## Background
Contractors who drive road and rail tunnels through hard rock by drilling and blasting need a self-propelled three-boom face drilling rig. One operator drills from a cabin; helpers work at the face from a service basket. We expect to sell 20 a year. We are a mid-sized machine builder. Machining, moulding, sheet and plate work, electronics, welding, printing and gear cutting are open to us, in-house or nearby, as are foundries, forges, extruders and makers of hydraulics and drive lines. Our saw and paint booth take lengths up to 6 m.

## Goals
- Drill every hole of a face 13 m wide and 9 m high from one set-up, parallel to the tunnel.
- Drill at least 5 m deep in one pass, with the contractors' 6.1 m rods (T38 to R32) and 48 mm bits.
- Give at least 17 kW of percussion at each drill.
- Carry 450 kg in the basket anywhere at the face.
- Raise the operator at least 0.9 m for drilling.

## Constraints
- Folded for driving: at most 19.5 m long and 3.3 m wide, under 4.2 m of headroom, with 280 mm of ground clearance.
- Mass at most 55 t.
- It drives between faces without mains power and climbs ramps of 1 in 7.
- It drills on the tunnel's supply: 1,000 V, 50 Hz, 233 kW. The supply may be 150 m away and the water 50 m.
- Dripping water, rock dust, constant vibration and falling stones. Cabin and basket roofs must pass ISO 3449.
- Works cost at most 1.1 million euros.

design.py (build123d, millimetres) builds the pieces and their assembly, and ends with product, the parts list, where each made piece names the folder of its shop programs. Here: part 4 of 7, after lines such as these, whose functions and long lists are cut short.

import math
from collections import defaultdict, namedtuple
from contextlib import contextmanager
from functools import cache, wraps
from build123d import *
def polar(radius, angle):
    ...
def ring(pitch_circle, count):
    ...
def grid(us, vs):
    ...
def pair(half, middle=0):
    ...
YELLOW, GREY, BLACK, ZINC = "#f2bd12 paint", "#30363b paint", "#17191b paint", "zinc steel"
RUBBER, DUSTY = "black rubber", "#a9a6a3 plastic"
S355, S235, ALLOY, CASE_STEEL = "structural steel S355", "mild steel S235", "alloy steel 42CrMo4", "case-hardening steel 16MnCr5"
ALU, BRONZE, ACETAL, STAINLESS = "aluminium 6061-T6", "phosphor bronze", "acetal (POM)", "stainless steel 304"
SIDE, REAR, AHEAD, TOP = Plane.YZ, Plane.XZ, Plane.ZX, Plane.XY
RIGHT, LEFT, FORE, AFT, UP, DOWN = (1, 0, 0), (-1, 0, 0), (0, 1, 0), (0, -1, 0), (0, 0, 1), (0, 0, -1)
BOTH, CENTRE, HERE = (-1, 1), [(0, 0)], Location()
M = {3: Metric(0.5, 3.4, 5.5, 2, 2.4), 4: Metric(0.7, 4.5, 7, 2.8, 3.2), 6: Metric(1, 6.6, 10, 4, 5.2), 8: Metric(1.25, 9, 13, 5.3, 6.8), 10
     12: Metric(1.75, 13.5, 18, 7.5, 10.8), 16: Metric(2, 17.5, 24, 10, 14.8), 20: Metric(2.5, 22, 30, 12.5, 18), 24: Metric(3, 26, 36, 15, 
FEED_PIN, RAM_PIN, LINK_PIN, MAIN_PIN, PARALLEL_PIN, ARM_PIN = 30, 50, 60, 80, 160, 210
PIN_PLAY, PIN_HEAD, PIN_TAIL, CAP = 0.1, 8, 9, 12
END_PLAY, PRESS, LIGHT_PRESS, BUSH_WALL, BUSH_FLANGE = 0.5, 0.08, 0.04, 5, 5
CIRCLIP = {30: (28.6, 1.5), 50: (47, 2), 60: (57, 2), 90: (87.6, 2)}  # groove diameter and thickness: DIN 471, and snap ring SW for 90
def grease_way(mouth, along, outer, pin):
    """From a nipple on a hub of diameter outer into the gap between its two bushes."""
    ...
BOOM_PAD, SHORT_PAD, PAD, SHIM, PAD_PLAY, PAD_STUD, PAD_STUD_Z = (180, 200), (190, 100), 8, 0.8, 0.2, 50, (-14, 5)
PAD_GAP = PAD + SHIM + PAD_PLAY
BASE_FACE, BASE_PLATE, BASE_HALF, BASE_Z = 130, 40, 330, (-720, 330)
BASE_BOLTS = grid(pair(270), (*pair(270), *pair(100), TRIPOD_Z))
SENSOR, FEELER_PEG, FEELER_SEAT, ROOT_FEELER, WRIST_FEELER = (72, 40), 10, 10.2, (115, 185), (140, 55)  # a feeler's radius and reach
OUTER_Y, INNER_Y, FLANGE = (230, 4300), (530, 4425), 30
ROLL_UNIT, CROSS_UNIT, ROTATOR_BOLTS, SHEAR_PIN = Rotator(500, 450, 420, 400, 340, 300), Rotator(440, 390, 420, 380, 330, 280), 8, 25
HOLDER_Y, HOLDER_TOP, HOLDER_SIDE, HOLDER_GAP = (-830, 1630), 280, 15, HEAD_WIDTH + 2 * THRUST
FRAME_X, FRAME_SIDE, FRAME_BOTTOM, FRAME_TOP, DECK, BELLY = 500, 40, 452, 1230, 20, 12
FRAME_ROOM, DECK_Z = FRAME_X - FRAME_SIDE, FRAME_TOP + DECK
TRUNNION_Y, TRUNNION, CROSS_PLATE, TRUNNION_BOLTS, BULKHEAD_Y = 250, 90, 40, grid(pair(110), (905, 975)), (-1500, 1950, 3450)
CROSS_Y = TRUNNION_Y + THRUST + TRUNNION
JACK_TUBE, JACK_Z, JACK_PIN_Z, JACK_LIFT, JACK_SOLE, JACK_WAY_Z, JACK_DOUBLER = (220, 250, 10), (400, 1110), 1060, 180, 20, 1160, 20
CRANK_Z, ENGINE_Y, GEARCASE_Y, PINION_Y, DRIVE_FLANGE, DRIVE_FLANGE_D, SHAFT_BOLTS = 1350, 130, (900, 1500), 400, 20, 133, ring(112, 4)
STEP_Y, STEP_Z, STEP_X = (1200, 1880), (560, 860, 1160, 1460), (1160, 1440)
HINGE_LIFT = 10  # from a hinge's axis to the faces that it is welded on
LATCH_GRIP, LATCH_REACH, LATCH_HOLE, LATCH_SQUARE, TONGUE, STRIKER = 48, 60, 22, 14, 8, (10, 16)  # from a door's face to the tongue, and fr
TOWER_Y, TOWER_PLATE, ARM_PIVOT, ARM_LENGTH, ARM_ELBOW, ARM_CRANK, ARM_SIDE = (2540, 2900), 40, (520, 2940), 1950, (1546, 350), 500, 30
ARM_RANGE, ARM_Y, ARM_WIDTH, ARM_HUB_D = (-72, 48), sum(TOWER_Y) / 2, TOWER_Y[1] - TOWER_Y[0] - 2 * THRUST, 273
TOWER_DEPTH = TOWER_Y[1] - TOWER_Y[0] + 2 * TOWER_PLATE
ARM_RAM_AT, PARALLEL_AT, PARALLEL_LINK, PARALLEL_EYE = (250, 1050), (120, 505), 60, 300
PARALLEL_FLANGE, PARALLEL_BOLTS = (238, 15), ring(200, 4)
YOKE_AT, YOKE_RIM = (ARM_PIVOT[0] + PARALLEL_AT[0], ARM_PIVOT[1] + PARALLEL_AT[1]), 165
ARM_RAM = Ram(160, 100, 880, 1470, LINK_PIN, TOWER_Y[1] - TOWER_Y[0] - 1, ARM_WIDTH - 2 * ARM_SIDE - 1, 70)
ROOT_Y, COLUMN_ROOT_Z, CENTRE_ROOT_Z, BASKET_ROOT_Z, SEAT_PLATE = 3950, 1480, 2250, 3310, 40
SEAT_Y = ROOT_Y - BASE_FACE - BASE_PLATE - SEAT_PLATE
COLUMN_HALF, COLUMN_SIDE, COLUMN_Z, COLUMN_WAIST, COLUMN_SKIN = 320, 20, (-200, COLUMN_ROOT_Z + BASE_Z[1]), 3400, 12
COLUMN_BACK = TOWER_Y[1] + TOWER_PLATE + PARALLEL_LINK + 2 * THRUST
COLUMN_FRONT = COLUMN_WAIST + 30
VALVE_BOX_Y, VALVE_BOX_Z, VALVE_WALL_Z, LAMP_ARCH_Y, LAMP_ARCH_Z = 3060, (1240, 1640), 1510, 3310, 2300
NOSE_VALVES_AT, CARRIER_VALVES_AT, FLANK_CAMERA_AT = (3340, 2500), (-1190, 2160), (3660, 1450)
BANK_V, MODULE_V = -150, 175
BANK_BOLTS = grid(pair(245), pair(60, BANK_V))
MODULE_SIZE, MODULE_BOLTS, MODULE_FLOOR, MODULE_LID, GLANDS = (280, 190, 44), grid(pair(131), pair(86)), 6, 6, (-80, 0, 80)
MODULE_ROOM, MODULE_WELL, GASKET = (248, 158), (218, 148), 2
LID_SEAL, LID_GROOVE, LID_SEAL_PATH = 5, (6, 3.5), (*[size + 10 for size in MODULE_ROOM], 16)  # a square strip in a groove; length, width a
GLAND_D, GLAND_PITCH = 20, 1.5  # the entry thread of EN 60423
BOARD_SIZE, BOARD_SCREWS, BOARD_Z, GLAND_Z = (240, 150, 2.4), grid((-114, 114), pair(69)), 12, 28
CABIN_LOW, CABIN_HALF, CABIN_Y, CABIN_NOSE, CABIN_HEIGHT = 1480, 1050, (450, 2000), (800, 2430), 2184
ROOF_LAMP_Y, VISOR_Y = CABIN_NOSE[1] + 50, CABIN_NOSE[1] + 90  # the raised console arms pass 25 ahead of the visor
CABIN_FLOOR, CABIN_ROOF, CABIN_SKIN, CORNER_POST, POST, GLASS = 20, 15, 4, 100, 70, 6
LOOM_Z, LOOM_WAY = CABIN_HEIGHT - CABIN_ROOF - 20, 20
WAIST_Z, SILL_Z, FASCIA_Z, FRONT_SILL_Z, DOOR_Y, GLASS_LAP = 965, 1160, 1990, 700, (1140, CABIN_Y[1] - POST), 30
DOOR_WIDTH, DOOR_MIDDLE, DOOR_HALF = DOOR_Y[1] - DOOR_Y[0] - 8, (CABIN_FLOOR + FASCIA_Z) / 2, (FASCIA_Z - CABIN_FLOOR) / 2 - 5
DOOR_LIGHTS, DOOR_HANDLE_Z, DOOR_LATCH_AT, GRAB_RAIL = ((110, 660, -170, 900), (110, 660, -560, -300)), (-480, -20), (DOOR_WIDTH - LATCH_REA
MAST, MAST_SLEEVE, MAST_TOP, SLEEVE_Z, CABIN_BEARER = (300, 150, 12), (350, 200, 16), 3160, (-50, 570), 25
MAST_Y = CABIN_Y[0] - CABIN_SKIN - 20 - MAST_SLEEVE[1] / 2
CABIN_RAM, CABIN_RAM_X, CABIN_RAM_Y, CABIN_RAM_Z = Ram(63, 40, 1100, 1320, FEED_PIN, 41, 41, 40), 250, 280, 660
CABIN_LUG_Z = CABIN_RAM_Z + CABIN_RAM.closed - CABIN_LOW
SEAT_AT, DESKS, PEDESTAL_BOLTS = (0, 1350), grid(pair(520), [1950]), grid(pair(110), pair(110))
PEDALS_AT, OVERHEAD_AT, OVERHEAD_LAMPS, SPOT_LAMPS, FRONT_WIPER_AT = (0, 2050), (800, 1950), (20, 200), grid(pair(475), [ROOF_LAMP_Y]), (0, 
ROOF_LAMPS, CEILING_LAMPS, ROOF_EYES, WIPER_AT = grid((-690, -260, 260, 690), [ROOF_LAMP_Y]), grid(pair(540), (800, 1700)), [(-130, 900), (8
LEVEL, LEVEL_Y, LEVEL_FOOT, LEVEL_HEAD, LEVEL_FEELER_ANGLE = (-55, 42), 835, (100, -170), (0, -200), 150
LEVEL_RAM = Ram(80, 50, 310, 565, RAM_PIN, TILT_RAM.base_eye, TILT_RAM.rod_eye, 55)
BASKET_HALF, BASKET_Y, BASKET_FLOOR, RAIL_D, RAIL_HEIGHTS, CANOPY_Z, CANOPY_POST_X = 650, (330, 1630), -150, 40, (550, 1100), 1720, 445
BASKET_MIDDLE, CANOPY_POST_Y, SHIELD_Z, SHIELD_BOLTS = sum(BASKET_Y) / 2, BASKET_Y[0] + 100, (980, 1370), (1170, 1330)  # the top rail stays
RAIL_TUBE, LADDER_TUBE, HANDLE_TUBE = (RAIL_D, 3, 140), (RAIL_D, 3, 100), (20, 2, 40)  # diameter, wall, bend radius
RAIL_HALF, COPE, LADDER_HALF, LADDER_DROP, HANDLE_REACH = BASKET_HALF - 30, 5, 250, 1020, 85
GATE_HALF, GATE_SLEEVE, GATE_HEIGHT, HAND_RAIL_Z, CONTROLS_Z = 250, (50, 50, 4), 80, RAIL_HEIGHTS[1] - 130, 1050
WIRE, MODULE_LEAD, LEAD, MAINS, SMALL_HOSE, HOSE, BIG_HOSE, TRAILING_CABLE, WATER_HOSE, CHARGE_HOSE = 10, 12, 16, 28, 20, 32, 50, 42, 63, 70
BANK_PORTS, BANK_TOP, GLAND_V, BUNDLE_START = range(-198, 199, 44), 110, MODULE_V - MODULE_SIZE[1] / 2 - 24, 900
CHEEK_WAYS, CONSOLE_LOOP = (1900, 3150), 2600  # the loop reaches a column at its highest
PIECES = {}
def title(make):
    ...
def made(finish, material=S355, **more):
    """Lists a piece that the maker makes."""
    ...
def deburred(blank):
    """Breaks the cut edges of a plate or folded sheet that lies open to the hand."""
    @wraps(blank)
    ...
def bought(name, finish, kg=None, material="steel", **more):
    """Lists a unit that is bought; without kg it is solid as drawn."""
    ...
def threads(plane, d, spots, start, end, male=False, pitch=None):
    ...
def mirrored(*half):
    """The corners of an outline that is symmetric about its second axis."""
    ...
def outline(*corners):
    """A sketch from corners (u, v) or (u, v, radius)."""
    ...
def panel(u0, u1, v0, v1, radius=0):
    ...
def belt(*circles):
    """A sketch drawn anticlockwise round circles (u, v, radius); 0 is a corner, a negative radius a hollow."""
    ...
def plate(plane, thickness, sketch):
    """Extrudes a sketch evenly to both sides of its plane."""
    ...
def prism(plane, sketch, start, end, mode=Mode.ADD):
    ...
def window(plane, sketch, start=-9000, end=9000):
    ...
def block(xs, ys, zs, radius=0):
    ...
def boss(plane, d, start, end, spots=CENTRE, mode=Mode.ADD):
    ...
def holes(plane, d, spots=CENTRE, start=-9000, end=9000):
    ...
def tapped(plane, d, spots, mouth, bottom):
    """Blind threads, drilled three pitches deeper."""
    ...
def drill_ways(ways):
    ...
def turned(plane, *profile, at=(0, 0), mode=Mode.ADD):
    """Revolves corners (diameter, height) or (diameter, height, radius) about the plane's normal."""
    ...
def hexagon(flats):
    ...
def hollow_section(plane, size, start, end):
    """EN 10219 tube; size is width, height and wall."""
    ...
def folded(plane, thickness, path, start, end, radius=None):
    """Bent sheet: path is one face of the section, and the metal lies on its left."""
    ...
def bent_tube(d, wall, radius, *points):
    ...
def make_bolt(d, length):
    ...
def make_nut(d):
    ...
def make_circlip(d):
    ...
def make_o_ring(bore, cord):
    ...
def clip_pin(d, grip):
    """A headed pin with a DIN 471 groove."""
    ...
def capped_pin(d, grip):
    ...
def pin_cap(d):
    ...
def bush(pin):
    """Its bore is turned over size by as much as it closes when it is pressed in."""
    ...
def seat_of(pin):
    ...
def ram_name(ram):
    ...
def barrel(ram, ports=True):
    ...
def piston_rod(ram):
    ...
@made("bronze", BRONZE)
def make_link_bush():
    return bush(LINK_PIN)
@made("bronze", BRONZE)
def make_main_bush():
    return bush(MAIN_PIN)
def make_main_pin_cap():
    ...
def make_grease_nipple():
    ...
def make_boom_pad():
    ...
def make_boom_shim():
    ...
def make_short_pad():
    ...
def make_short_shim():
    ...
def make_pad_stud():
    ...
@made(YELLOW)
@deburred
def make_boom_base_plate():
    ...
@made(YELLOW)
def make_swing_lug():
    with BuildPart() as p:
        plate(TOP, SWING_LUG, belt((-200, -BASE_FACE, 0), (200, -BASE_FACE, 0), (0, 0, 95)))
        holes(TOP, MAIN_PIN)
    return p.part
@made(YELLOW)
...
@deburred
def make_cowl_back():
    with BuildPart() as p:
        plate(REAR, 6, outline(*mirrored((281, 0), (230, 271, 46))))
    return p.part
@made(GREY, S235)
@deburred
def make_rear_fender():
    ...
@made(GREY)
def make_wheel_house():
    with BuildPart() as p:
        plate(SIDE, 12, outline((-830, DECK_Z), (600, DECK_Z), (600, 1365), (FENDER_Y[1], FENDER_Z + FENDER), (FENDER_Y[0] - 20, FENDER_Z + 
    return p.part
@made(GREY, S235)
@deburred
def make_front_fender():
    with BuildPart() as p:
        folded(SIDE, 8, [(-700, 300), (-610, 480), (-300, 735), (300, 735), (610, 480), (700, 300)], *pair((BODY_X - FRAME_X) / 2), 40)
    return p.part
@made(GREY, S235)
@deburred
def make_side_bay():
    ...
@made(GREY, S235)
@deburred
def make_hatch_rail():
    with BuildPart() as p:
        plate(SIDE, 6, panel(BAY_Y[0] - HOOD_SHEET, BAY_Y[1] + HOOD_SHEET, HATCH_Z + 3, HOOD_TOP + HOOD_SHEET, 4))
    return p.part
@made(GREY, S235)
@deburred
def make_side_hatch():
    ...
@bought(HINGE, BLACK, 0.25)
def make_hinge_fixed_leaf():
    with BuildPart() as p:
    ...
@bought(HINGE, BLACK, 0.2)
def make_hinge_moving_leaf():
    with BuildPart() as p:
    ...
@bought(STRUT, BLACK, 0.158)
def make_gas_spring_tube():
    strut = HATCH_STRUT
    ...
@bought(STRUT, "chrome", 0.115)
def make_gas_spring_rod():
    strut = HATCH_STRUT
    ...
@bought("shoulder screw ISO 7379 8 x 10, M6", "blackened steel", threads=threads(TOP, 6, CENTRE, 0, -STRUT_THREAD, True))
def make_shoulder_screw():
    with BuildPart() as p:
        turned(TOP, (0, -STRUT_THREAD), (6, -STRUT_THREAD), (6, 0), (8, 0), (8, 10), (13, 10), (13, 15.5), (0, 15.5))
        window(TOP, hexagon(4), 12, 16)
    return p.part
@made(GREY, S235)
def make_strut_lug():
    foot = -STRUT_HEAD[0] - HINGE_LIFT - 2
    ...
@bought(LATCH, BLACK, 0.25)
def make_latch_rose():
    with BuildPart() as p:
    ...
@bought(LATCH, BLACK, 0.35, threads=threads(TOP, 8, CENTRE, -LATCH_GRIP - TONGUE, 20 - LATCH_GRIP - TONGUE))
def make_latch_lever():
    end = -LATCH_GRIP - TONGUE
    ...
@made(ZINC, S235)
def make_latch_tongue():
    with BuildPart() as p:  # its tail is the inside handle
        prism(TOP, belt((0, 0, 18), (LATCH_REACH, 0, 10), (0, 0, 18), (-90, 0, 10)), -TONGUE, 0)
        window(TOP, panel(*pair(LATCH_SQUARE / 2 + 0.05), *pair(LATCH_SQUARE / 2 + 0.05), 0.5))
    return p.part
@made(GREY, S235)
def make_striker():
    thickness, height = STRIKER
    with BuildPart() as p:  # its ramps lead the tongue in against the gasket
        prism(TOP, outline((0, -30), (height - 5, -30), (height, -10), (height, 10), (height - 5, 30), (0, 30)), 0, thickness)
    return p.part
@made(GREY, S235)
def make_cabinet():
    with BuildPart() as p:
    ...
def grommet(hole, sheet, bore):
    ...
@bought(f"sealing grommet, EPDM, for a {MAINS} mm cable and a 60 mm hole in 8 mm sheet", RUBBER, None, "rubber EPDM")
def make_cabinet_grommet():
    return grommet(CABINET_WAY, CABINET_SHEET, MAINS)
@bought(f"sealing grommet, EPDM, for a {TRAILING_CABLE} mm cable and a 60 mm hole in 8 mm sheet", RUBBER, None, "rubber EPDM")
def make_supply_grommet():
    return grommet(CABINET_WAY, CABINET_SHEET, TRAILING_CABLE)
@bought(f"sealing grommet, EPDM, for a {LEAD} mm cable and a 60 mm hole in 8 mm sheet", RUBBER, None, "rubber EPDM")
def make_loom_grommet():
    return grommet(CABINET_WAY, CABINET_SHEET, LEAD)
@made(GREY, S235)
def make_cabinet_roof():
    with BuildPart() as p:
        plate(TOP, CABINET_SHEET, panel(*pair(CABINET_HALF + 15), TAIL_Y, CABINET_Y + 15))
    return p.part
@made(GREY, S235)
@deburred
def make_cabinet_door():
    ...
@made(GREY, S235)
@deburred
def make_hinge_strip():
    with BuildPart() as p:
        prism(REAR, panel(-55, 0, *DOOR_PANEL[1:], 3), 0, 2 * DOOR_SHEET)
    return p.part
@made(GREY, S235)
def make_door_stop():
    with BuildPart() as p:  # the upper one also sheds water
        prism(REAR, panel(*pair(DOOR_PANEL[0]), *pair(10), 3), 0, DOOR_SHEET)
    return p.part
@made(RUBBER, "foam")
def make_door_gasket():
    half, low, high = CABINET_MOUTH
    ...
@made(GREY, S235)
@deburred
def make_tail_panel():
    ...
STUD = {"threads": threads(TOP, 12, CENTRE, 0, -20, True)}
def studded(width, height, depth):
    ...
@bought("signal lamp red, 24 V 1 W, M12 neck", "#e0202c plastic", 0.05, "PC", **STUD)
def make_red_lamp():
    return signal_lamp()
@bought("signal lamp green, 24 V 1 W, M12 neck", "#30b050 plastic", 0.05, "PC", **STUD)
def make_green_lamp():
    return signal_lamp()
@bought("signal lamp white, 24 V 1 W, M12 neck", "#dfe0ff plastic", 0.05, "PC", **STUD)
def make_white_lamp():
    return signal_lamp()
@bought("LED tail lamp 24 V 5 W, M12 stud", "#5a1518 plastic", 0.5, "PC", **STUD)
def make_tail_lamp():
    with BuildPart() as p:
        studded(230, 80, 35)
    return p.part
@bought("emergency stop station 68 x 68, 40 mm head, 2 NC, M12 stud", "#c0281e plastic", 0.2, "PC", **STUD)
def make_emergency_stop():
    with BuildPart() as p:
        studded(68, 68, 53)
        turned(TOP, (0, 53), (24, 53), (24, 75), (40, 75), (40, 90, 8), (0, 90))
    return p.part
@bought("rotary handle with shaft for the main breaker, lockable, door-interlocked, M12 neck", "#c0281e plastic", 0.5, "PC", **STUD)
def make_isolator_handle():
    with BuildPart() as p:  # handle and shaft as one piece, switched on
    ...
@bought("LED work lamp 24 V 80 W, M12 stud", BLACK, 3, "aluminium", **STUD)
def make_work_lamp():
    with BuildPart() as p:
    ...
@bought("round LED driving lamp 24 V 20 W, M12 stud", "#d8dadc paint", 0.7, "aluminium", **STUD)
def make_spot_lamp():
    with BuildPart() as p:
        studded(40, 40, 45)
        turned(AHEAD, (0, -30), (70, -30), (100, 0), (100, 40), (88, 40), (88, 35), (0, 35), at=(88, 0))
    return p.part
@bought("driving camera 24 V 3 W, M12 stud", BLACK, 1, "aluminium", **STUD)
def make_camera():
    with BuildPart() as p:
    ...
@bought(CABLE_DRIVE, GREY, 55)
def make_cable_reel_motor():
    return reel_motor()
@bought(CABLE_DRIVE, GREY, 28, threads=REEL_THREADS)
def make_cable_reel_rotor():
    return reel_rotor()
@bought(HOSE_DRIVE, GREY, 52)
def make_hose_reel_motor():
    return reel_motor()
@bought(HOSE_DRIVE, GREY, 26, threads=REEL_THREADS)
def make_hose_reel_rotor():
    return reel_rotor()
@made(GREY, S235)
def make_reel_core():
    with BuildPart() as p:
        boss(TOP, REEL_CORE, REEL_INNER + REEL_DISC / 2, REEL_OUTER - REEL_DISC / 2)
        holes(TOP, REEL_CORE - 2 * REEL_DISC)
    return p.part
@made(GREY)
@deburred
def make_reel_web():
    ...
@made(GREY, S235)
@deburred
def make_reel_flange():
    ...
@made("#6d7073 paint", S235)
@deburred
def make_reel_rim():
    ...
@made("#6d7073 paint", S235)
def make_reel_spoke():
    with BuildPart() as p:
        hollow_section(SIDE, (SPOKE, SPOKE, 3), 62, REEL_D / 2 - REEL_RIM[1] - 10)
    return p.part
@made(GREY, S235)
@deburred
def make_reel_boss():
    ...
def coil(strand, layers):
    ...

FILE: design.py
@bought("trailing cable 1000 V, 3 x 95 mm2 and earth, 42 mm, 200 m", "black rubber", 850, "rubber")
def make_wound_cable():
    return coil(TRAILING_CABLE, 6)


@bought("water hose 2 inch, 60 m", "black rubber", 110, "rubber", tube=WATER_HOSE)
def make_wound_hose():
    return coil(WATER_HOSE, 3)


@made(GREY)
def make_jack_packer():
    with BuildPart() as p:
        plate(SIDE, 20, panel(-95, 95, JACK_Z[0] + 30, JACK_Z[1] - 30, 10))
    return p.part


# ---- Console


def tower_plate(*crown):
    x, z = ARM_PIVOT
    notch = [(FRAME_ROOM, FRAME_TOP - 25), (FRAME_ROOM - 25, FRAME_TOP, 15), (FRAME_ROOM, FRAME_TOP + 25, 15), (FRAME_ROOM + 25, FRAME_TOP)]  # clears the frame's edge
    plate(REAR, TOWER_PLATE, outline(*mirrored((FRAME_ROOM, 900), *notch, (570, FRAME_TOP), (570, z - 290, 60), (x + 200, z - 120, 150), *crown)))
    window(REAR, panel(-110, 110, 1120, 2000, 60))  # the hoses pass under the lowered cabin
    holes(REAR, ARM_PIN, grid(pair(x), [z]))
    holes(REAR, LINK_PIN, grid(pair(ARM_RAM_AT[0]), [ARM_RAM_AT[1]]))


@made(YELLOW)
@deburred
def make_tower_back():
    x, z = ARM_PIVOT
    with BuildPart() as p:
        tower_plate((x + 200, z + 200, 190))
    return p.part


@made(YELLOW)
@deburred
def make_tower_front():
    x, z = YOKE_AT
    with BuildPart() as p:
        tower_plate((x + 190, z + 170, 165))
        holes(REAR, PARALLEL_PIN, grid(pair(x), [z]))
    return p.part


def parallel_pin_holes(x, z):
    holes(REAR, PARALLEL_PIN, [(x, z)])
    holes(REAR, 16, [(x + u, z + v) for u, v in PARALLEL_BOLTS])


@made(YELLOW)
@deburred
def make_tower_yoke():
    x, z = YOKE_AT
    with BuildPart() as p:  # with the tower's front it makes a fork for each parallel link
        plate(REAR, TOWER_PLATE, belt((-x, z, YOKE_RIM), (x, z, YOKE_RIM)))
        for s in BOTH:
            parallel_pin_holes(s * x, z)
    return p.part


def valve_wall_holes(plane):
    holes(plane, 10, BANK_BOLTS, -30, 30)
    holes(plane, 6, [(u, v + MODULE_V) for u, v in MODULE_BOLTS], -30, 30)


@made(YELLOW)
@deburred
def make_tower_cheek():
    back, top = TOWER_Y[1] + TOWER_PLATE, BASKET_ROOT_Z + BASE_Z[1]
    with BuildPart() as p:
        plate(SIDE, 30, outline((back, DECK_Z), (SEAT_Y + 200, DECK_Z), (SEAT_Y, CENTRE_ROOT_Z + BASE_Z[0] - 20), (SEAT_Y, top), (3400, top), (back, YOKE_AT[1] + YOKE_RIM - 10)))
        window(SIDE, panel(COLUMN_BACK, COLUMN_BACK + TOWER_PLATE, YOKE_AT[1] - YOKE_RIM - 20, top + 20, 18))
        holes(SIDE, 240, grid([NOSE_VALVES_AT[0]], CHEEK_WAYS))
        holes(SIDE, 12, [FLANK_CAMERA_AT])
        valve_wall_holes(SIDE.shift_origin((0, *NOSE_VALVES_AT)))
    return p.part


@made(YELLOW)
@deburred
def make_boom_seat():
    with BuildPart() as p:
        plate(REAR, SEAT_PLATE, panel(*pair(BASE_HALF), *BASE_Z, 10))
        holes(REAR, 24, BASE_BOLTS)
    return p.part


@made(YELLOW)
@deburred
def make_arm_side():
    with BuildPart() as p:
        plate(REAR, ARM_SIDE, belt((0, 0, 185), (ARM_CRANK, 0, 85), (1300, -215, -400), (ARM_LENGTH, 0, 180), (*ARM_ELBOW, 120)))
        holes(REAR, ARM_HUB_D + 0.36, grid((0, ARM_LENGTH), [0]))
        holes(REAR, LINK_PIN, [(ARM_CRANK, 0)])
        holes(REAR, 90, [ARM_ELBOW, (1710, 225)])
    return p.part


def arm_flange(start, bend, end):
    """Closes the arm to a box from hub to hub, against the boom's 250 kNm of twist; start and end are angles on the hubs."""
    rim = ARM_HUB_D / 2 + 0.5
    x, z = polar(rim, end)
    with BuildPart() as p:
        folded(REAR, ARM_SIDE, [polar(rim, start), bend, (ARM_LENGTH + x, z)], *pair(ARM_WIDTH / 2 - ARM_SIDE), 2.5 * ARM_SIDE)
    return p.part


@made(YELLOW)
@deburred
def make_arm_back():
    return arm_flange(100, (1560, 425), 56)


@made(YELLOW)
@deburred
def make_arm_belly():
    return arm_flange(21, (1310, 205), 162)


ARM_HUB_WAYS = [grease_way((ARM_HUB_D / 2, 0, 0), LEFT, ARM_HUB_D, ARM_PIN)]
PARALLEL_WAYS = [grease_way((x + s * PARALLEL_EYE / 2, 0, 0), (-s, 0, 0), PARALLEL_EYE, PARALLEL_PIN) for s, x in zip(BOTH, (0, ARM_LENGTH))]


@made(YELLOW)
def make_arm_hub():
    with BuildPart() as p:
        boss(TOP, ARM_HUB_D, *pair(ARM_WIDTH / 2))
        holes(TOP, seat_of(ARM_PIN))
        drill_ways(ARM_HUB_WAYS)
    return p.part


@made("bronze", BRONZE)
def make_arm_bush():
    return bush(ARM_PIN)


@made("steel", ALLOY)
def make_arm_pin():
    return capped_pin(ARM_PIN, TOWER_DEPTH)


@made("steel", ALLOY)
def make_column_pin():
    return capped_pin(ARM_PIN, COLUMN_FRONT + 10 - TOWER_Y[0])


@made(YELLOW)
@deburred
def make_arm_pin_cap():
    return pin_cap(ARM_PIN)


@made("steel", ALLOY)
def make_tower_ram_pin():
    return clip_pin(LINK_PIN, TOWER_DEPTH)


@made("steel", ALLOY)
def make_crank_pin():
    return clip_pin(LINK_PIN, ARM_WIDTH)


@made("steel", ALLOY)
def make_parallel_pin():
    (d, flange), shank, tip = PARALLEL_FLANGE, PARALLEL_PIN - PIN_PLAY, COLUMN_BACK + TOWER_PLATE - TOWER_Y[1]
    with BuildPart() as p:  # the bolted flange keeps it from turning and from walking out
        turned(TOP, (0, -flange), (d - 4, -flange), (d, 2 - flange), (d, 0), (shank, 0), (shank, tip - 2), (shank - 2, tip), (0, tip))
        holes(TOP, M[16].clear, PARALLEL_BOLTS)
        tapped(TOP, 20, CENTRE, -flange, 34 - flange)  # for a puller
    return p.part


@made("bronze", BRONZE)
def make_parallel_bush():
    return bush(PARALLEL_PIN)


@made(YELLOW)
@deburred
def make_parallel_link():
    with BuildPart() as p:
        plate(REAR, PARALLEL_LINK, belt((0, 0, 88), (ARM_LENGTH, 0, 88)))
        boss(REAR, PARALLEL_EYE, *pair(PARALLEL_LINK / 2), grid((0, ARM_LENGTH), [0]))
        fillet([e for e in p.edges().filter_by(Axis.Y) if abs(abs(e.center().Z) - 88) < 0.1], 80)
        holes(REAR, seat_of(PARALLEL_PIN), grid((0, ARM_LENGTH), [0]))  # 560 kN in double shear with the boom swung right out: 60 MPa on the bushes
        drill_ways(PARALLEL_WAYS)
    return p.part


@bought(ram_name(ARM_RAM) + " and length sensor", GREY, 104)
def make_console_barrel():
    return barrel(ARM_RAM)


@bought(ram_name(ARM_RAM) + " and length sensor", "chrome", 97)
def make_console_rod():
    return piston_rod(ARM_RAM)


COLUMN_SPINE = [(COLUMN_BACK + TOWER_PLATE, 760), (COLUMN_WAIST, 1160), (COLUMN_WAIST, COLUMN_Z[1]), (SEAT_Y, COLUMN_Z[1])]


@made(YELLOW)
@deburred
def make_column_side():
    start, hollow, crest, end = COLUMN_SPINE
    with BuildPart() as p:
        plate(SIDE, COLUMN_SIDE, outline((start[0], COLUMN_Z[0]), start, (*hollow, 30), (*crest, 30), end, (SEAT_Y, COLUMN_ROOT_Z + BASE_Z[0]), (COLUMN_WAIST, 400), (COLUMN_WAIST, COLUMN_Z[0])))
    return p.part


@made(YELLOW, S235)
@deburred
def make_column_skin():
    with BuildPart() as p:
        folded(SIDE, COLUMN_SKIN, COLUMN_SPINE, *pair(COLUMN_HALF), 24)
        valve_wall_holes(Plane((0, COLUMN_WAIST, VALVE_WALL_Z), RIGHT, AFT))
    return p.part


@made(YELLOW)
@deburred
def make_column_back():
    with BuildPart() as p:
        plate(REAR, TOWER_PLATE, panel(*pair(COLUMN_HALF), COLUMN_Z[0], 750, 10))
        holes(REAR, ARM_HUB_D + 0.36)
        parallel_pin_holes(*PARALLEL_AT)
    return p.part


@made(YELLOW)
@deburred
def make_column_lug():
    with BuildPart() as p:  # with the column's back it makes the fork for the parallel link
        plate(REAR, TOWER_PLATE, belt((0, 0, 185), (*PARALLEL_AT, 140)))
        holes(REAR, ARM_HUB_D + 0.36)
        holes(REAR, PARALLEL_PIN, [PARALLEL_AT])
    return p.part


@made(YELLOW)
@deburred
def make_column_front():
    with BuildPart() as p:
        plate(REAR, 30, panel(*pair(COLUMN_HALF), COLUMN_Z[0], 385, 10))
        holes(REAR, ARM_HUB_D + 0.36)
    return p.part


@made(YELLOW)
def make_column_hub():
    with BuildPart() as p:
        boss(TOP, ARM_HUB_D, 0, COLUMN_FRONT + 10 - TOWER_Y[1])
        holes(TOP, ARM_PIN)
    return p.part


VALVE_HOOD = [(VALVE_BOX_Y, VALVE_BOX_Z[0]), (VALVE_BOX_Y, VALVE_BOX_Z[1]), (VALVE_BOX_Y + 170, COLUMN_Z[1] + 10)]
VALVE_HOOD_BOLTS = grid(pair(COLUMN_HALF), (VALVE_BOX_Z[0] + 50, VALVE_BOX_Z[1] - 50))


@made(YELLOW, S235)
@deburred
def make_valve_box_side():
    low, knee, top = VALVE_HOOD
    wall = COLUMN_WAIST - COLUMN_SKIN
    with BuildPart() as p:
        plate(SIDE, 20, outline(low, (*knee, 20), top, (wall, top[1]), (wall, low[1])))
        holes(SIDE, 110, [(3290, 1450)])
        tapped(REAR, 8, [(0, z) for _, z in VALVE_HOOD_BOLTS[:2]], -VALVE_BOX_Y, -VALVE_BOX_Y - 16)
    return p.part


@made(YELLOW, S235)
@deburred
def make_valve_hood():
    with BuildPart() as p:
        folded(SIDE, 3, VALVE_HOOD, *pair(COLUMN_HALF + 14))
        holes(REAR, M[8].clear, VALVE_HOOD_BOLTS)
    return p.part


@made(YELLOW, S235)
@deburred
def make_lamp_arch():
    with BuildPart() as p:
        folded(REAR, 10, mirrored((5 - COLUMN_HALF, COLUMN_Z[1] + 10), (5 - COLUMN_HALF, 2080), (-90, LAMP_ARCH_Z)), -70, 70)
        holes(TOP, M[12].clear)
    return p.part


@bought("proportional valve bank, ten sections, 250 bar, coils 24 V 0.75 A, with port relief, damper, water and air valves and pressure transducers", "#55606a paint", 48)
def make_valve_bank():
    with BuildPart() as p:
        block(pair(265), pair(80), (0, 12))
        block(pair(222), pair(70), (0, BANK_TOP))
        for x in BANK_PORTS:
            block(pair(19, x), pair(135), (30, 90), 6)
        holes(TOP, M[10].clear, [(u, v - BANK_V) for u, v in BANK_BOLTS])
    return p.part


def lid_seal_band(width):
    length, breadth, radius = LID_SEAL_PATH
    outer, inner = (panel(*pair(length / 2 + e), *pair(breadth / 2 + e), radius + e) for e in (width / 2, -width / 2))
    return outer - inner


@made("black anodised aluminium", ALU)
def make_module_case():
    length, width, height = MODULE_SIZE
    with BuildPart() as p:
        block(pair(length / 2), pair(width / 2), (0, height))
        for (u, v), floor in ((MODULE_ROOM, BOARD_Z), (MODULE_WELL, MODULE_FLOOR)):
            window(TOP, panel(*pair(u / 2), *pair(v / 2), 11), floor, height)
        window(TOP, lid_seal_band(LID_GROOVE[0]), height - LID_GROOVE[1], height)
        holes(TOP, M[6].clear, MODULE_BOLTS)
        tapped(TOP, 3, BOARD_SCREWS, BOARD_Z, BOARD_Z - 7.5)
        holes(REAR, GLAND_D, grid(GLANDS, [GLAND_Z]), 0, width)
    return p.part


@made("black anodised aluminium", ALU)
def make_module_lid():
    with BuildPart() as p:
        block(pair(MODULE_SIZE[0] / 2), pair(MODULE_SIZE[1] / 2), (0, MODULE_LID), 2)
        holes(TOP, M[6].clear, MODULE_BOLTS)
    return p.part


@made(RUBBER, "foam")
def make_module_gasket():
    with BuildPart() as p:  # soft closed-cell NBR sponge; the lid squeezes it until it bears on the case
        prism(TOP, lid_seal_band(LID_SEAL), 0, LID_SEAL)
    return p.part


@bought("thermal gap pad 218 x 148 x 6", "grey rubber", None, "silicone")
def make_gap_pad():
    with BuildPart() as p:  # it backs the board under its plugs and leads its heat to the case
        block(*[pair(size / 2) for size in MODULE_WELL], (MODULE_FLOOR, BOARD_Z), 11)
    return p.part


@made("green", "FR4")
def make_valve_driver_board():
    length, width, thickness = BOARD_SIZE
    with BuildPart() as p:
        block(pair(length / 2), pair(width / 2), (0, thickness))
        holes(TOP, 3.2, BOARD_SCREWS)
    return p.part


@bought("brass cable gland M20 x 1.5, IP68", "nickel", 0.04, "brass", threads=threads(TOP, GLAND_D, CENTRE, 0, -10, True, GLAND_PITCH))
def make_cable_gland():
    with BuildPart() as p:
        prism(TOP, hexagon(24), 0, 18)
        boss(TOP, GLAND_D, -10, 24)
        holes(TOP, 12)
    return p.part


# ---- Cabin and its lift


@made(GREY)
def make_cabin_mast():
    with BuildPart() as p:
        hollow_section(TOP, MAST, DECK_Z, MAST_TOP)
        holes(REAR, DRIVE_FLANGE_D + 2, [(0, CRANK_Z)])
    return p.part


def sleeve_pads(size):
    """The heights of the lower and the upper pads that are size high."""
    return [z - s * (size / 2 + 5) for s, z in zip(BOTH, SLEEVE_Z)]


@made(GREY)
def make_mast_sleeve():
    with BuildPart() as p:
        hollow_section(TOP, MAST_SLEEVE, *SLEEVE_Z)
        for plane, size in zip((SIDE, REAR), SHORT_PAD):
            holes(plane, PAD_STUD, grid([0], sleeve_pads(size)))
    return p.part


@made(GREY)
def make_mast_foot():
    with BuildPart() as p:  # it spreads the cabin's 22 kNm to the frame's sides
        block(pair(FRAME_X), (185, 610), (0, 30), 20)
        window(TOP, panel(*pair(MAST[0] / 2 + 1), *pair(MAST[1] / 2 + 1, MAST_Y), 2 * MAST[2]))
        holes(TOP, 110, grid(pair(CABIN_RAM_X), [CABIN_RAM_Y]))
    return p.part


@made(GREY)
def make_cabin_bearer():
    back, front, nose = MAST_Y - 100, MAST_Y + 65, CABIN_NOSE[1] - 150
    with BuildPart() as p:
        plate(SIDE, CABIN_BEARER, outline((back, 400, 20), (back, -160, 60), (600, -160), (GEARCASE_Y[0] - 20, -90, 200), (nose, -40), (nose, 0), (front, 0, 15), (front, 400, 20)))
    return p.part


def lift_shield(thickness):
    with BuildPart() as p:
        plate(REAR, thickness, outline(*mirrored((420, 0), (290, 595, 40))))
    return p.part


@made(GREY)
@deburred
def make_lift_plate():
    return lift_shield(20)


@made(GREY, S235)
@deburred
def make_lift_shield():
    return lift_shield(6)


@made(GREY)
def make_cabin_ram_lug():
    with BuildPart() as p:
        plate(SIDE, 20, panel(CABIN_RAM_Y - 55, CABIN_Y[0] - CABIN_SKIN - 20, CABIN_LUG_Z - 28, CABIN_LUG_Z + 55))
        holes(SIDE, FEED_PIN, [(CABIN_RAM_Y, CABIN_LUG_Z)])
    return p.part


@made(GREY)
def make_cabin_ram_hanger():
    y, z = CABIN_RAM_Y, CABIN_RAM_Z
    with BuildPart() as p:
        plate(SIDE, 20, outline((y - 40, z - 45, 30), (CROSS_Y + CROSS_PLATE, z - 45, 30), (CROSS_Y + CROSS_PLATE, 860), (CROSS_Y, 860), (CROSS_Y, 1020), (y + 42, 1020), (y + 42, z + 36, 3), (y - 40, z + 36, 20)))
        holes(SIDE, FEED_PIN, [(y, z)])
    return p.part


@made("steel", ALLOY)
def make_lug_pin():
    return clip_pin(FEED_PIN, CABIN_RAM.rod_eye + 41)


@bought(ram_name(CABIN_RAM), GREY, 15)
def make_cabin_barrel():
    return barrel(CABIN_RAM, ports=False)


@bought(ram_name(CABIN_RAM), "chrome", 13)
def make_cabin_rod():
    return piston_rod(CABIN_RAM)


@made(YELLOW)
@deburred
def make_cabin_floor():
    with BuildPart() as p:
        prism(TOP, outline(*mirrored((CABIN_HALF, CABIN_Y[0], 8), (CABIN_HALF, CABIN_Y[1], 8), (*CABIN_NOSE, 8))), 0, CABIN_FLOOR)
        holes(TOP, 12, [(x + u, y + v) for x, y in (SEAT_AT, *DESKS) for u, v in PEDESTAL_BOLTS])
        holes(TOP, 60, [(-520, 700)])
        holes(TOP, 12, [PEDALS_AT])
    return p.part


@made(BLACK)
def make_corner_post():
    with BuildPart() as p:
        hollow_section(TOP, (CORNER_POST, CORNER_POST, 6), CABIN_FLOOR, CABIN_HEIGHT - CABIN_ROOF)
    return p.part


@made(BLACK)
def make_cabin_post():
    with BuildPart() as p:
        hollow_section(TOP, (POST, POST, 5), CABIN_FLOOR, CABIN_HEIGHT - CABIN_ROOF)
    return p.part


@made(BLACK)
def make_waist_rail():
    with BuildPart() as p:
        hollow_section(SIDE, (CORNER_POST, 200, 6), *pair(CABIN_HALF - CORNER_POST))
    return p.part


def cabin_back(right, left, low, high):
    folded(TOP, CABIN_SKIN, [(CABIN_HALF, right), (CABIN_HALF, CABIN_Y[0]), (-CABIN_HALF, CABIN_Y[0]), (-CABIN_HALF, left)], low, high)


def cabin_front(low, high):
    with BuildPart() as p:
        folded(TOP, CABIN_SKIN, mirrored((-CABIN_HALF, DOOR_Y[1] + GLASS_LAP), (-CABIN_HALF, CABIN_Y[1]), (-CABIN_NOSE[0], CABIN_NOSE[1])), low, high)
    return p.part


@made(YELLOW, S235)
@deburred
def make_cabin_back_panel():
    with BuildPart() as p:
        cabin_back(DOOR_Y[0] - 55, DOOR_Y[1] + GLASS_LAP - 1, 0, WAIST_Z)
        holes(REAR, M[12].clear, [WIPER_AT])
    return p.part


@made(YELLOW, S235)
@deburred
def make_cabin_front_panel():
    with BuildPart() as p:
        add(cabin_front(0, FRONT_SILL_Z))
        holes(REAR, M[12].clear, [FRONT_WIPER_AT])
    return p.part


@made(BLACK, S235)
@deburred
def make_back_fascia():
    with BuildPart() as p:
        cabin_back(*[DOOR_Y[1] + GLASS_LAP - 1] * 2, FASCIA_Z, CABIN_HEIGHT - CABIN_ROOF)
    return p.part


@made(BLACK, S235)
@deburred
def make_front_fascia():
    with BuildPart() as p:
        add(cabin_front(FASCIA_Z, CABIN_HEIGHT - CABIN_ROOF))
        holes(REAR, LOOM_WAY, [(x, LOOM_Z) for x, _ in ROOF_LAMPS + SPOT_LAMPS])
    return p.part


@bought("rubber grommet, EPDM, for a 20 mm hole in 4 mm sheet", RUBBER, None, "rubber EPDM")
def make_fascia_grommet():
    return grommet(LOOM_WAY, CABIN_SKIN, WIRE)


@made(BLACK)
@deburred
def make_cabin_roof():
    with BuildPart() as p:
        plate(TOP, CABIN_ROOF, outline(*mirrored((CABIN_HALF + 20, CABIN_Y[0] - 20, 20), (CABIN_HALF + 20, CABIN_Y[1] + 10, 20), (CABIN_NOSE[0] - 10, VISOR_Y, 40))))
        holes(TOP, 12, ROOF_LAMPS + SPOT_LAMPS + CEILING_LAMPS)
        holes(TOP, M[24].clear, ROOF_EYES)
    return p.part


@made(YELLOW, S235)
@deburred
def make_cabin_door():
    skin = -HINGE_LIFT - 3
    with BuildPart() as p:
        folded(TOP, 3, [(skin - 35, DOOR_WIDTH - 3), (skin, DOOR_WIDTH - 3), (skin, 6), (skin - 35, 6)], *pair(DOOR_HALF))
        for light in DOOR_LIGHTS:
            window(SIDE, panel(*light, 30))
        holes(SIDE, LATCH_HOLE, [DOOR_LATCH_AT])
    return p.part


@made(BLACK, S235)
def make_door_handle():
    low, high = DOOR_HANDLE_Z
    with BuildPart() as p:
        bent_tube(*HANDLE_TUBE, (0, 0, low), (HANDLE_REACH, 0, low), (HANDLE_REACH, 0, high), (0, 0, high))
    return p.part


@made(BLACK, S235)
def make_grab_rail():
    with BuildPart() as p:
        bent_tube(*HANDLE_TUBE, (0, 0, 0), (HANDLE_REACH, 0, 0), (HANDLE_REACH, 0, GRAB_RAIL), (0, 0, GRAB_RAIL))
    return p.part


@made(BLACK, S235)
def make_overhead_console():
    (y, z), top = OVERHEAD_AT, CABIN_HEIGHT - CABIN_ROOF
    with BuildPart() as p:
        folded(SIDE, 3, [(y, top), (y, z - 35), (y + 60, z - 35)], *pair(OVERHEAD_LAMPS[1] + 50))
        holes(REAR, M[12].clear, grid(OVERHEAD_LAMPS, [z]))
    return p.part


@bought("throttle and brake pedal unit, CAN, 24 V, M12 stud", BLACK, 3, "aluminium", **STUD)
def make_pedals():
    with BuildPart() as p:
        studded(300, 120, 30)
        for x in pair(90):
            prism(SIDE, belt((-40, 30, 12), (130, 150, 8)), *pair(45, x))
    return p.part


def pane(width, height):
    with BuildPart() as p:
        block(pair(width / 2), pair(height / 2), (0, GLASS), 15)
    return p.part


def glass(what):
    return bought(f"laminated safety glass 6 mm, cut to size: {what}", "clear", None, "glass")


@glass("rear window")
def make_rear_pane():
    return pane(2 * (CABIN_HALF - CORNER_POST + GLASS_LAP), FASCIA_Z - SILL_Z + GLASS_LAP - 2)


@glass("quarter light")
def make_quarter_pane():
    return pane(DOOR_Y[0] - POST - CABIN_Y[0] - CORNER_POST + GLASS_LAP + 18, FASCIA_Z - WAIST_Z - 4)


@glass("side window")
def make_side_pane():
    return pane(DOOR_Y[1] - DOOR_Y[0] + 2 * GLASS_LAP - 4, FASCIA_Z - WAIST_Z - 4)


@glass("corner window")
def make_corner_pane():
    return pane(490, FASCIA_Z - FRONT_SILL_Z + 2 * GLASS_LAP)


@glass("windscreen")
def make_windscreen():
    return pane(2 * (CABIN_NOSE[0] - POST + GLASS_LAP), FASCIA_Z - FRONT_SILL_Z - 4)


def door_pane(y0, y1, z0, z1):
    return pane(y1 - y0 + 40, z1 - z0 + 40)


@glass("upper door light")
def make_upper_door_pane():
    return door_pane(*DOOR_LIGHTS[0])


@glass("lower door light")
def make_lower_door_pane():
    return door_pane(*DOOR_LIGHTS[1])


def pedestal(height):
    block(pair(135), pair(135), (0, 10), 15)
    boss(TOP, 110, 0, height)
    holes(TOP, M[12].clear, PEDESTAL_BOLTS)


@bought("suspension seat with arm rests and joysticks", "black plastic", 48, "foam")
def make_operator_seat():
    with BuildPart() as p:
        pedestal(420)
        plate(SIDE, 500, outline((-260, 400, 40), (270, 400, 40), (270, 540, 50), (-150, 520, 40), (-230, 1200, 40), (-340, 1200, 40)))
        plate(SIDE, 270, outline((-330, 1150), (-245, 1150), (-250, 1430, 35), (-350, 1430, 35)))
        for x in pair(280):
            block(pair(45, x), (-250, 260), (690, 760), 25)
            boss(TOP, 40, 760, 880, [(x, 200)])
    return p.part


@bought("operator panel 24 V 60 W: control computer, 15 inch display, keypad, emergency stop and CAN", "black plastic", 22, "PC")
def make_operator_panel():
    with BuildPart() as p:
        pedestal(950)
        plate(SIDE, 400, outline((-230, 900, 10), (70, 930), (130, 1520, 10), (70, 1525, 10), (30, 1130), (-230, 960, 10)))
        boss(TOP, 40, 950, 1050, [(150, -170)])
    return p.part


@bought("LED ceiling lamp 24 V 8 W, M12 stud", "white plastic", 0.4, "PC", **STUD)
def make_ceiling_lamp():
    with BuildPart() as p:
        studded(60, 50, 190)
        block(pair(90), pair(35), (185, 210), 15)
    return p.part


@bought("wiper with 24 V motor, M12 spindle", BLACK, 1.2, **STUD)
def make_wiper():
    with BuildPart() as p:  # motor, arm and blade as one piece, parked
        studded(70, 50, 28)
        prism(TOP, belt((0, 0, 12), (-480, 640, 7)), 14, 24)
    return p.part


@bought("eye bolt DIN 580 M24", ZINC, 0.9, threads=threads(TOP, 24, CENTRE, 0, -36, True))
def make_lifting_eye():
    with BuildPart() as p:
        boss(TOP, 24, -36, 0)
        boss(TOP, 50, 0, 14)
        boss(REAR, 90, -10, 10, [(0, 48)])
        holes(REAR, 50, [(0, 48)])
    return p.part


@made(YELLOW, S235)
def make_ladder_hoop():
    with BuildPart() as p:
        bent_tube(*LADDER_TUBE, *[(0, y, z) for y, z in mirrored((LADDER_HALF, 0), (LADDER_HALF, -LADDER_DROP))])
    return p.part


@made(YELLOW, S235)
def make_ladder_rung():
    with BuildPart() as p:
        hollow_section(REAR, (30, 30, 3), *pair(LADDER_HALF - RAIL_D / 2))
    return p.part


@made(YELLOW, S235)
@deburred
def make_door_sill():
    with BuildPart() as p:
        block((CABIN_HALF, CABIN_HALF + 85), (STEP_Y[0] + 30, STEP_Y[1] - 30), (0, 10), 4)
    return p.part

# ---- Basket


@made(YELLOW)
@deburred
def make_basket_flange():
    with BuildPart() as p:
        boss(TOP, ROLL_UNIT.flange, 0, FLANGE)
        holes(TOP, 20, ring(ROLL_UNIT.flange_circle, ROTATOR_BOLTS))
        holes(TOP, 121)
    return p.part


@made(YELLOW)
@deburred
def make_basket_jib():
    with BuildPart() as p:
        plate(SIDE, FLANGE, belt((FLANGE, 150, 0), (FLANGE, -190, 0), (*LEVEL_FOOT, 58), (LEVEL_Y - 170, -125, -62), (LEVEL_Y, 0, 95)))
        holes(SIDE, 130.4, [(LEVEL_Y, 0)])
        holes(SIDE, RAM_PIN, [LEVEL_FOOT])
        holes(SIDE.shift_origin((0, LEVEL_Y, 0)), FEELER_SEAT, [polar(WRIST_FEELER[0], LEVEL_FEELER_ANGLE)])
    return p.part


@bought(ram_name(LEVEL_RAM), GREY, 16)
def make_levelling_barrel():
    return barrel(LEVEL_RAM)


@bought(ram_name(LEVEL_RAM), "chrome", 14)
def make_levelling_rod():
    return piston_rod(LEVEL_RAM)


@made(YELLOW)
@deburred
def make_basket_bearer():
    under = BASKET_FLOOR - 5
    with BuildPart() as p:
        plate(SIDE, HOLDER_SIDE, outline((-80, 85, 70), (-80, -290, 50), (400, -330), (BASKET_Y[1] - 40, under - 50), (BASKET_Y[1] - 40, under), (BASKET_Y[0] - 40, under, 30), (60, 85, 70)))
        holes(SIDE, MAIN_PIN)
        holes(SIDE, RAM_PIN, [LEVEL_HEAD])
    return p.part


@made(YELLOW, S235)
@deburred
def make_basket_floor():
    with BuildPart() as p:
        folded(REAR, 5, mirrored((BASKET_HALF, 180), (BASKET_HALF, 0)), -BASKET_Y[1], -BASKET_Y[0])
        holes(TOP, 30, grid(pair(350), pair(350, BASKET_MIDDLE)))
    return p.part


@made(YELLOW, S235)
@deburred
def make_toe_board():
    with BuildPart() as p:
        plate(REAR, 5, panel(*pair(BASKET_HALF + 5), -5, 180, 10))
    return p.part


@made(YELLOW, S235)
def make_basket_post():
    with BuildPart() as p:
        hollow_section(TOP, (RAIL_D, RAIL_D, 3), 0, RAIL_HEIGHTS[1] - RAIL_D / 2 + COPE)
        holes(REAR, RAIL_D, [(0, RAIL_HEIGHTS[1])])  # coped to the top rail
    return p.part


def half_rail(half):
    with BuildPart() as p:
        bent_tube(*RAIL_TUBE, (-half, 0, 0), (-half, half, 0), (half, half, 0), (half, 0, 0))
    return p.part


@made(YELLOW, S235)
def make_top_rail():
    return half_rail(RAIL_HALF)


@made(YELLOW, S235)
def make_guard_rail():
    return half_rail(RAIL_HALF + RAIL_D)


@made(YELLOW, S235)
def make_corner_rail():
    half = RAIL_HALF + RAIL_D
    with BuildPart() as p:
        bent_tube(*RAIL_TUBE, (half, 0, 0), (half, half, 0), (GATE_HALF - RAIL_D / 2, half, 0))
    return p.part


@made(YELLOW, S235)
def make_gate_sleeve():
    with BuildPart() as p:
        hollow_section(TOP, GATE_SLEEVE, 0, GATE_HEIGHT)
    return p.part


@made(YELLOW, S235)
def make_gate_bar():
    with BuildPart() as p:  # it is lifted to get in, and falls shut
        hollow_section(SIDE, (30, 30, 3), *pair(GATE_HALF - GATE_SLEEVE[0] / 2))
    return p.part


@bought("basket control box: two joysticks, enabling switch, CAN, 24 V, IP67, M12 stud", BLACK, 3, "aluminium", **STUD)
def make_basket_controls():
    with BuildPart() as p:
        studded(200, 110, 110)
        boss(REAR, 26, 55, 150, grid(pair(50), [65]))
    return p.part


@made(YELLOW)
def make_canopy_post():
    with BuildPart() as p:
        hollow_section(TOP, (CORNER_POST, CORNER_POST, 8), 0, CANOPY_Z)
        holes(SIDE, 8, grid([0], SHIELD_BOLTS))
        holes(REAR, 12, [(0, CONTROLS_Z)], end=0)
    return p.part


@made("#d8283c paint", S235)
@deburred
def make_basket_shield():
    half, back = CANOPY_POST_X + CORNER_POST / 2, BASKET_Y[0] - 55
    with BuildPart() as p:
        folded(TOP, 2, mirrored((half, CANOPY_POST_Y + 40), (half, back)), *SHIELD_Z)
        window(SIDE, panel(back + 20, BASKET_MIDDLE, 0, RAIL_HEIGHTS[1] + 30, 5))  # clears the rails
        holes(SIDE, M[8].clear, grid([CANOPY_POST_Y], SHIELD_BOLTS))
    return p.part


@made(YELLOW)
@deburred
def make_canopy():
    with BuildPart() as p:
        folded(SIDE, 5, [(BASKET_Y[0], -60), (BASKET_Y[0], 0), (BASKET_Y[0] + 900, 0), (BASKET_Y[0] + 900, -60)], *pair(BASKET_HALF), 12)
    return p.part


@made(YELLOW)
@deburred
def make_canopy_rib():
    post, tip = CANOPY_POST_Y + CORNER_POST / 2, BASKET_Y[0] + 885
    with BuildPart() as p:
        plate(SIDE, 12, outline((post, CANOPY_Z), (post, CANOPY_Z - 330), (post + 25, CANOPY_Z - 330), (post + 200, CANOPY_Z - 100, 150), (tip, CANOPY_Z - 55), (tip, CANOPY_Z)))
    return p.part


@made(YELLOW)
def make_canopy_purlin():
    with BuildPart() as p:
        hollow_section(SIDE, (60, 60, 4), *pair(CANOPY_POST_X - 6))
    return p.part


# ---- Assembly: each copy is placed, joined and put in its turn

SHAPES, PLACES, BODIES, LINKS = {}, defaultdict(list), {}, {}
JOINS, JOINTS, STOPS, LOOPS, COUPLES, DRIVES, TOOLS, CABLES, FLOWS, GROUPS = ([] for _ in range(10))
BENCHES = [[]]  # the steps of the rig, then those of each group that is being built aside


def at(x=0, y=0, z=0, to=UP, spin=0):
    """A place whose z axis points along to."""
    tilt = {UP: (0, 0, 0), DOWN: (180, 0, 0), RIGHT: (0, 90, 0), LEFT: (0, -90, 0), FORE: (-90, 0, 0), AFT: (90, 0, 0)}[to]
    return Pos(x, y, z) * Rot(*tilt) * Rot(0, 0, spin)


def out(side):
    return RIGHT if side > 0 else LEFT


def step(copies, place, way, travel):
    BENCHES[-1].append({"put": copies, "from": tuple((place * Pos(*way)).position - place.position), "travel": travel})

class Link:
    """What moves as one, with the frame in which its pieces are placed."""

    def __init__(self, name, frame):
        self.name, self.frame = name, frame
        BODIES.setdefault(name, [])

    def shifted(self, place):
        return Link(self.name, self.frame * place)

    def point(self, *p):
        return (self.frame * Pos(*p)).position

    def way(self, way):
        return self.point(*way) - self.frame.position

    def carry(self, make, place=HERE, **joins):
        """One more copy on this link; make is a piece's function, or a name and a shape."""
        piece, shape = make if isinstance(make, tuple) else (title(make), make())
        SHAPES[piece] = shape
        PLACES[piece].append(self.frame * place)
        copy = f"{piece}-{len(PLACES[piece])}"
        BODIES[self.name].append(copy)
        for how, others in joins.items():
            JOINS.extend([copy, other, how] for other in ([others] if isinstance(others, str) else others))
        return copy

    def put(self, make, place=HERE, way=UP, travel=300, **joins):
        copy = self.carry(make, place, **joins)
        step([copy], self.frame, way, travel)
        return copy

    def push(self, make, place, travel=100, sense=UP, **joins):
        """Puts a piece in along its own z axis."""
        return self.shifted(place).put(make, HERE, sense, travel, **joins)

    def then(self, *moves):
        """Leads the last step's way out on by further straight moves."""
        last = BENCHES[-1][-1]
        last["path"] = [tuple(Vector(last.pop("from")) * last.pop("travel")), *(tuple(self.way(move)) for move in moves)]

    @contextmanager
    def aside(self, name, way=UP, travel=500):
        BENCHES.append([])
        yield
        GROUPS.append({"group": name, "steps": BENCHES.pop()})
        step(["@" + name], self.frame, way, travel)

    def bolts(self, d, length, places, singly=False, travel=None):
        name = f"Bolt M{d}x{length}"
        PIECES[name] = {"bought": f"ISO4017 M{d}x{length}"}
        for batch in [[place] for place in places] if singly else [places]:
            step([self.carry((name, make_bolt(d, length)), place) for place in batch], self.frame * batch[0], UP, travel or length + 5)

    def nuts(self, d, places):
        PIECES[f"Nut M{d}"] = {"bought": f"ISO4032 M{d}"}
        step([self.carry((f"Nut M{d}", make_nut(d)), place) for place in places], self.frame * places[0], UP, 2 * d + 5)

    def pin(self, make, d, grip, middle):
        """A pin with its circlip or cap; it goes in along the z axis of middle."""
        copy = self.push(make, middle * Pos(0, 0, -grip / 2), grip + 15, DOWN)
        if d in CIRCLIP:
            self.circlip(d, middle * Pos(0, 0, grip / 2), copy)
        else:
            self.cap(make_main_pin_cap if d == MAIN_PIN else make_arm_pin_cap, middle * Pos(0, 0, grip / 2))
        return copy

    def circlip(self, d, face, onto):
        PIECES[f"Circlip {d}"] = {"bought": f"shaft circlip {'DIN 471' if d < 90 else 'SW'} {d} x {CIRCLIP[d][1]}", "material": "spring steel", "finish": "blackened steel", "flexible": True}
        self.push((f"Circlip {d}", make_circlip(d)), face * Pos(0, 0, END_PLAY + 0.05), 12, snap=onto)

    def o_ring(self, bore, cord, place, sense=UP, travel=30):
        name = f"O-ring {bore}x{cord}"
        PIECES[name] = {"bought": f"ORING {bore}x{cord}"}
        self.push((name, make_o_ring(bore, cord)), place, travel, sense)

    def cap(self, make, place):
        self.push(make, place, 20)
        self.bolts(20, 40, [place * Pos(0, 0, CAP)])

    def bushes(self, make, hub, length, middle):
        for end in (UP, DOWN):
            self.push(make, middle * at(to=end) * Pos(0, 0, -length / 2), 100, DOWN, press=hub)

    def nipples(self, ways, place=HERE):
        for way in ways:
            self.push(make_grease_nipple, place * Plane(way.mouth, z_dir=-Vector(way.along)).location, 15)

    def joint(self, kind, name, place, axis, value=0, limits=None, **more):
        """The next link; value is where the joint stands, and limits are counted from its middle or closed position."""
        base = self.shifted(place)
        move = Pos(*(Vector(axis) * value)) if kind == "slide" else Location((0, 0, 0), axis, value)
        span = {"range": [limit - value for limit in limits]} if limits else {}
        JOINTS.append({"name": name, "type": kind, "on": self.name, "moves": name, "at": tuple(base.frame.position), "axis": tuple(base.way(axis)), **span, **more})
        link = LINKS[name] = Link(name, base.frame * move)
        link.range = span.get("range")
        return link

    def driven(self, by, rated, peak, speed, **more):
        DRIVES.append({"joint": self.name, "by": list(by), "rated": rated, "peak": peak, "speed": speed, "brake": True, **more})

    def stopped(self, low, high=None):
        STOPS.extend({"joint": self.name, "at": end, "between": list(copies)} for end, copies in zip(self.range, (low, high or low)))

    def via(self, x, y, z, way=None):
        return self.name, self.point(x, y, z), way and self.way(way)


def unit(link, way, travel, *parts):
    """The parts (link, piece, place) of one bought unit go in together."""
    copies = [owner.carry(make, place) for owner, make, place in parts]
    step(copies, link.frame, way, travel)
    return copies


def aimed(start, end, across):
    """A frame at start whose y axis points at end."""
    return Plane(start, across, across.cross(end - start)).location


def swinging_ram(name, ram, makes, base, foot, moved, head, across, way, travel=500):
    """A cylinder from a pin at foot on base to a pin at head on moved."""
    a, b, axis = base.point(*foot), moved.point(*head), base.way(across)
    tube = base.joint("hinge", f"{name} barrel", base.frame.inverse() * aimed(a, b, axis), RIGHT)
    rod = tube.joint("slide", f"{name} rod", HERE, FORE, (b - a).length - ram.closed)
    LOOPS.append({"between": [rod.name, moved.name], "at": tuple(b), "axis": tuple(axis)})
    return unit(base, way, travel, (tube, makes[0], HERE), (rod, makes[1], HERE))


def cable(d, *through, finish=RUBBER):
    """A hose, lead or rope; where a point has no direction, it runs as its neighbours lie."""
    points = [point for _, point, _ in (through[0], *through, through[-1])]
    ways = [(after - before if way is None else way).normalized() for (_, _, way), before, after in zip(through, points, points[2:])]
    CABLES.append({"d": d, "finish": finish, "through": [[link, tuple(point), tuple(way)] for (link, point, _), way in zip(through, ways)]})


def copies(piece):
    return [place * SHAPES[piece] for place in PLACES[piece]]


def round_tube(size, y):
    """A place on each of a tube's four walls, facing out."""
    return [at(size[0] / 2, y, 0, RIGHT), at(-size[0] / 2, y, 0, LEFT), at(0, y, size[1] / 2), at(0, y, -size[1] / 2, DOWN)]


def fit_pad(link, makes, place, wall, onward=()):
    """Shim, pad and stud, laid on a wall that faces along z of place."""
    held = []
    for make, z in zip((*makes, make_pad_stud), (0, SHIM, 0)):
        held.append(link.push(make, place * Pos(0, 0, z), 40, press=[wall, held[-1]] if make is make_pad_stud else []))
        link.then(*onward)


def slide_pad_in(link, makes, place, way):
    """Shim and pad go into the gap at a tube's mouth; gives the pad."""
    for make, z in zip(makes, (0, SHIM)):
        pad = link.put(make, place * Pos(0, 0, z), way, 215)
        link.shifted(place).then((0, 0, -300))
    return pad


BOOM_PADS, SHORT_PADS, ACROSS_GAP = (make_boom_shim, make_boom_pad), (make_short_shim, make_short_pad), at(z=PAD_GAP, to=DOWN)


def fit_sensor(link, place, other, spin, make, seat):
    """An angle sensor on the head of a pin of link, with its feeler bonded into seat on the other link."""
    _, arm = unit(link.shifted(place), UP, 200, (link, make_angle_sensor, place), (other, make, place * Rot(0, 0, spin)))
    JOINS.append([arm, seat, "glue"])
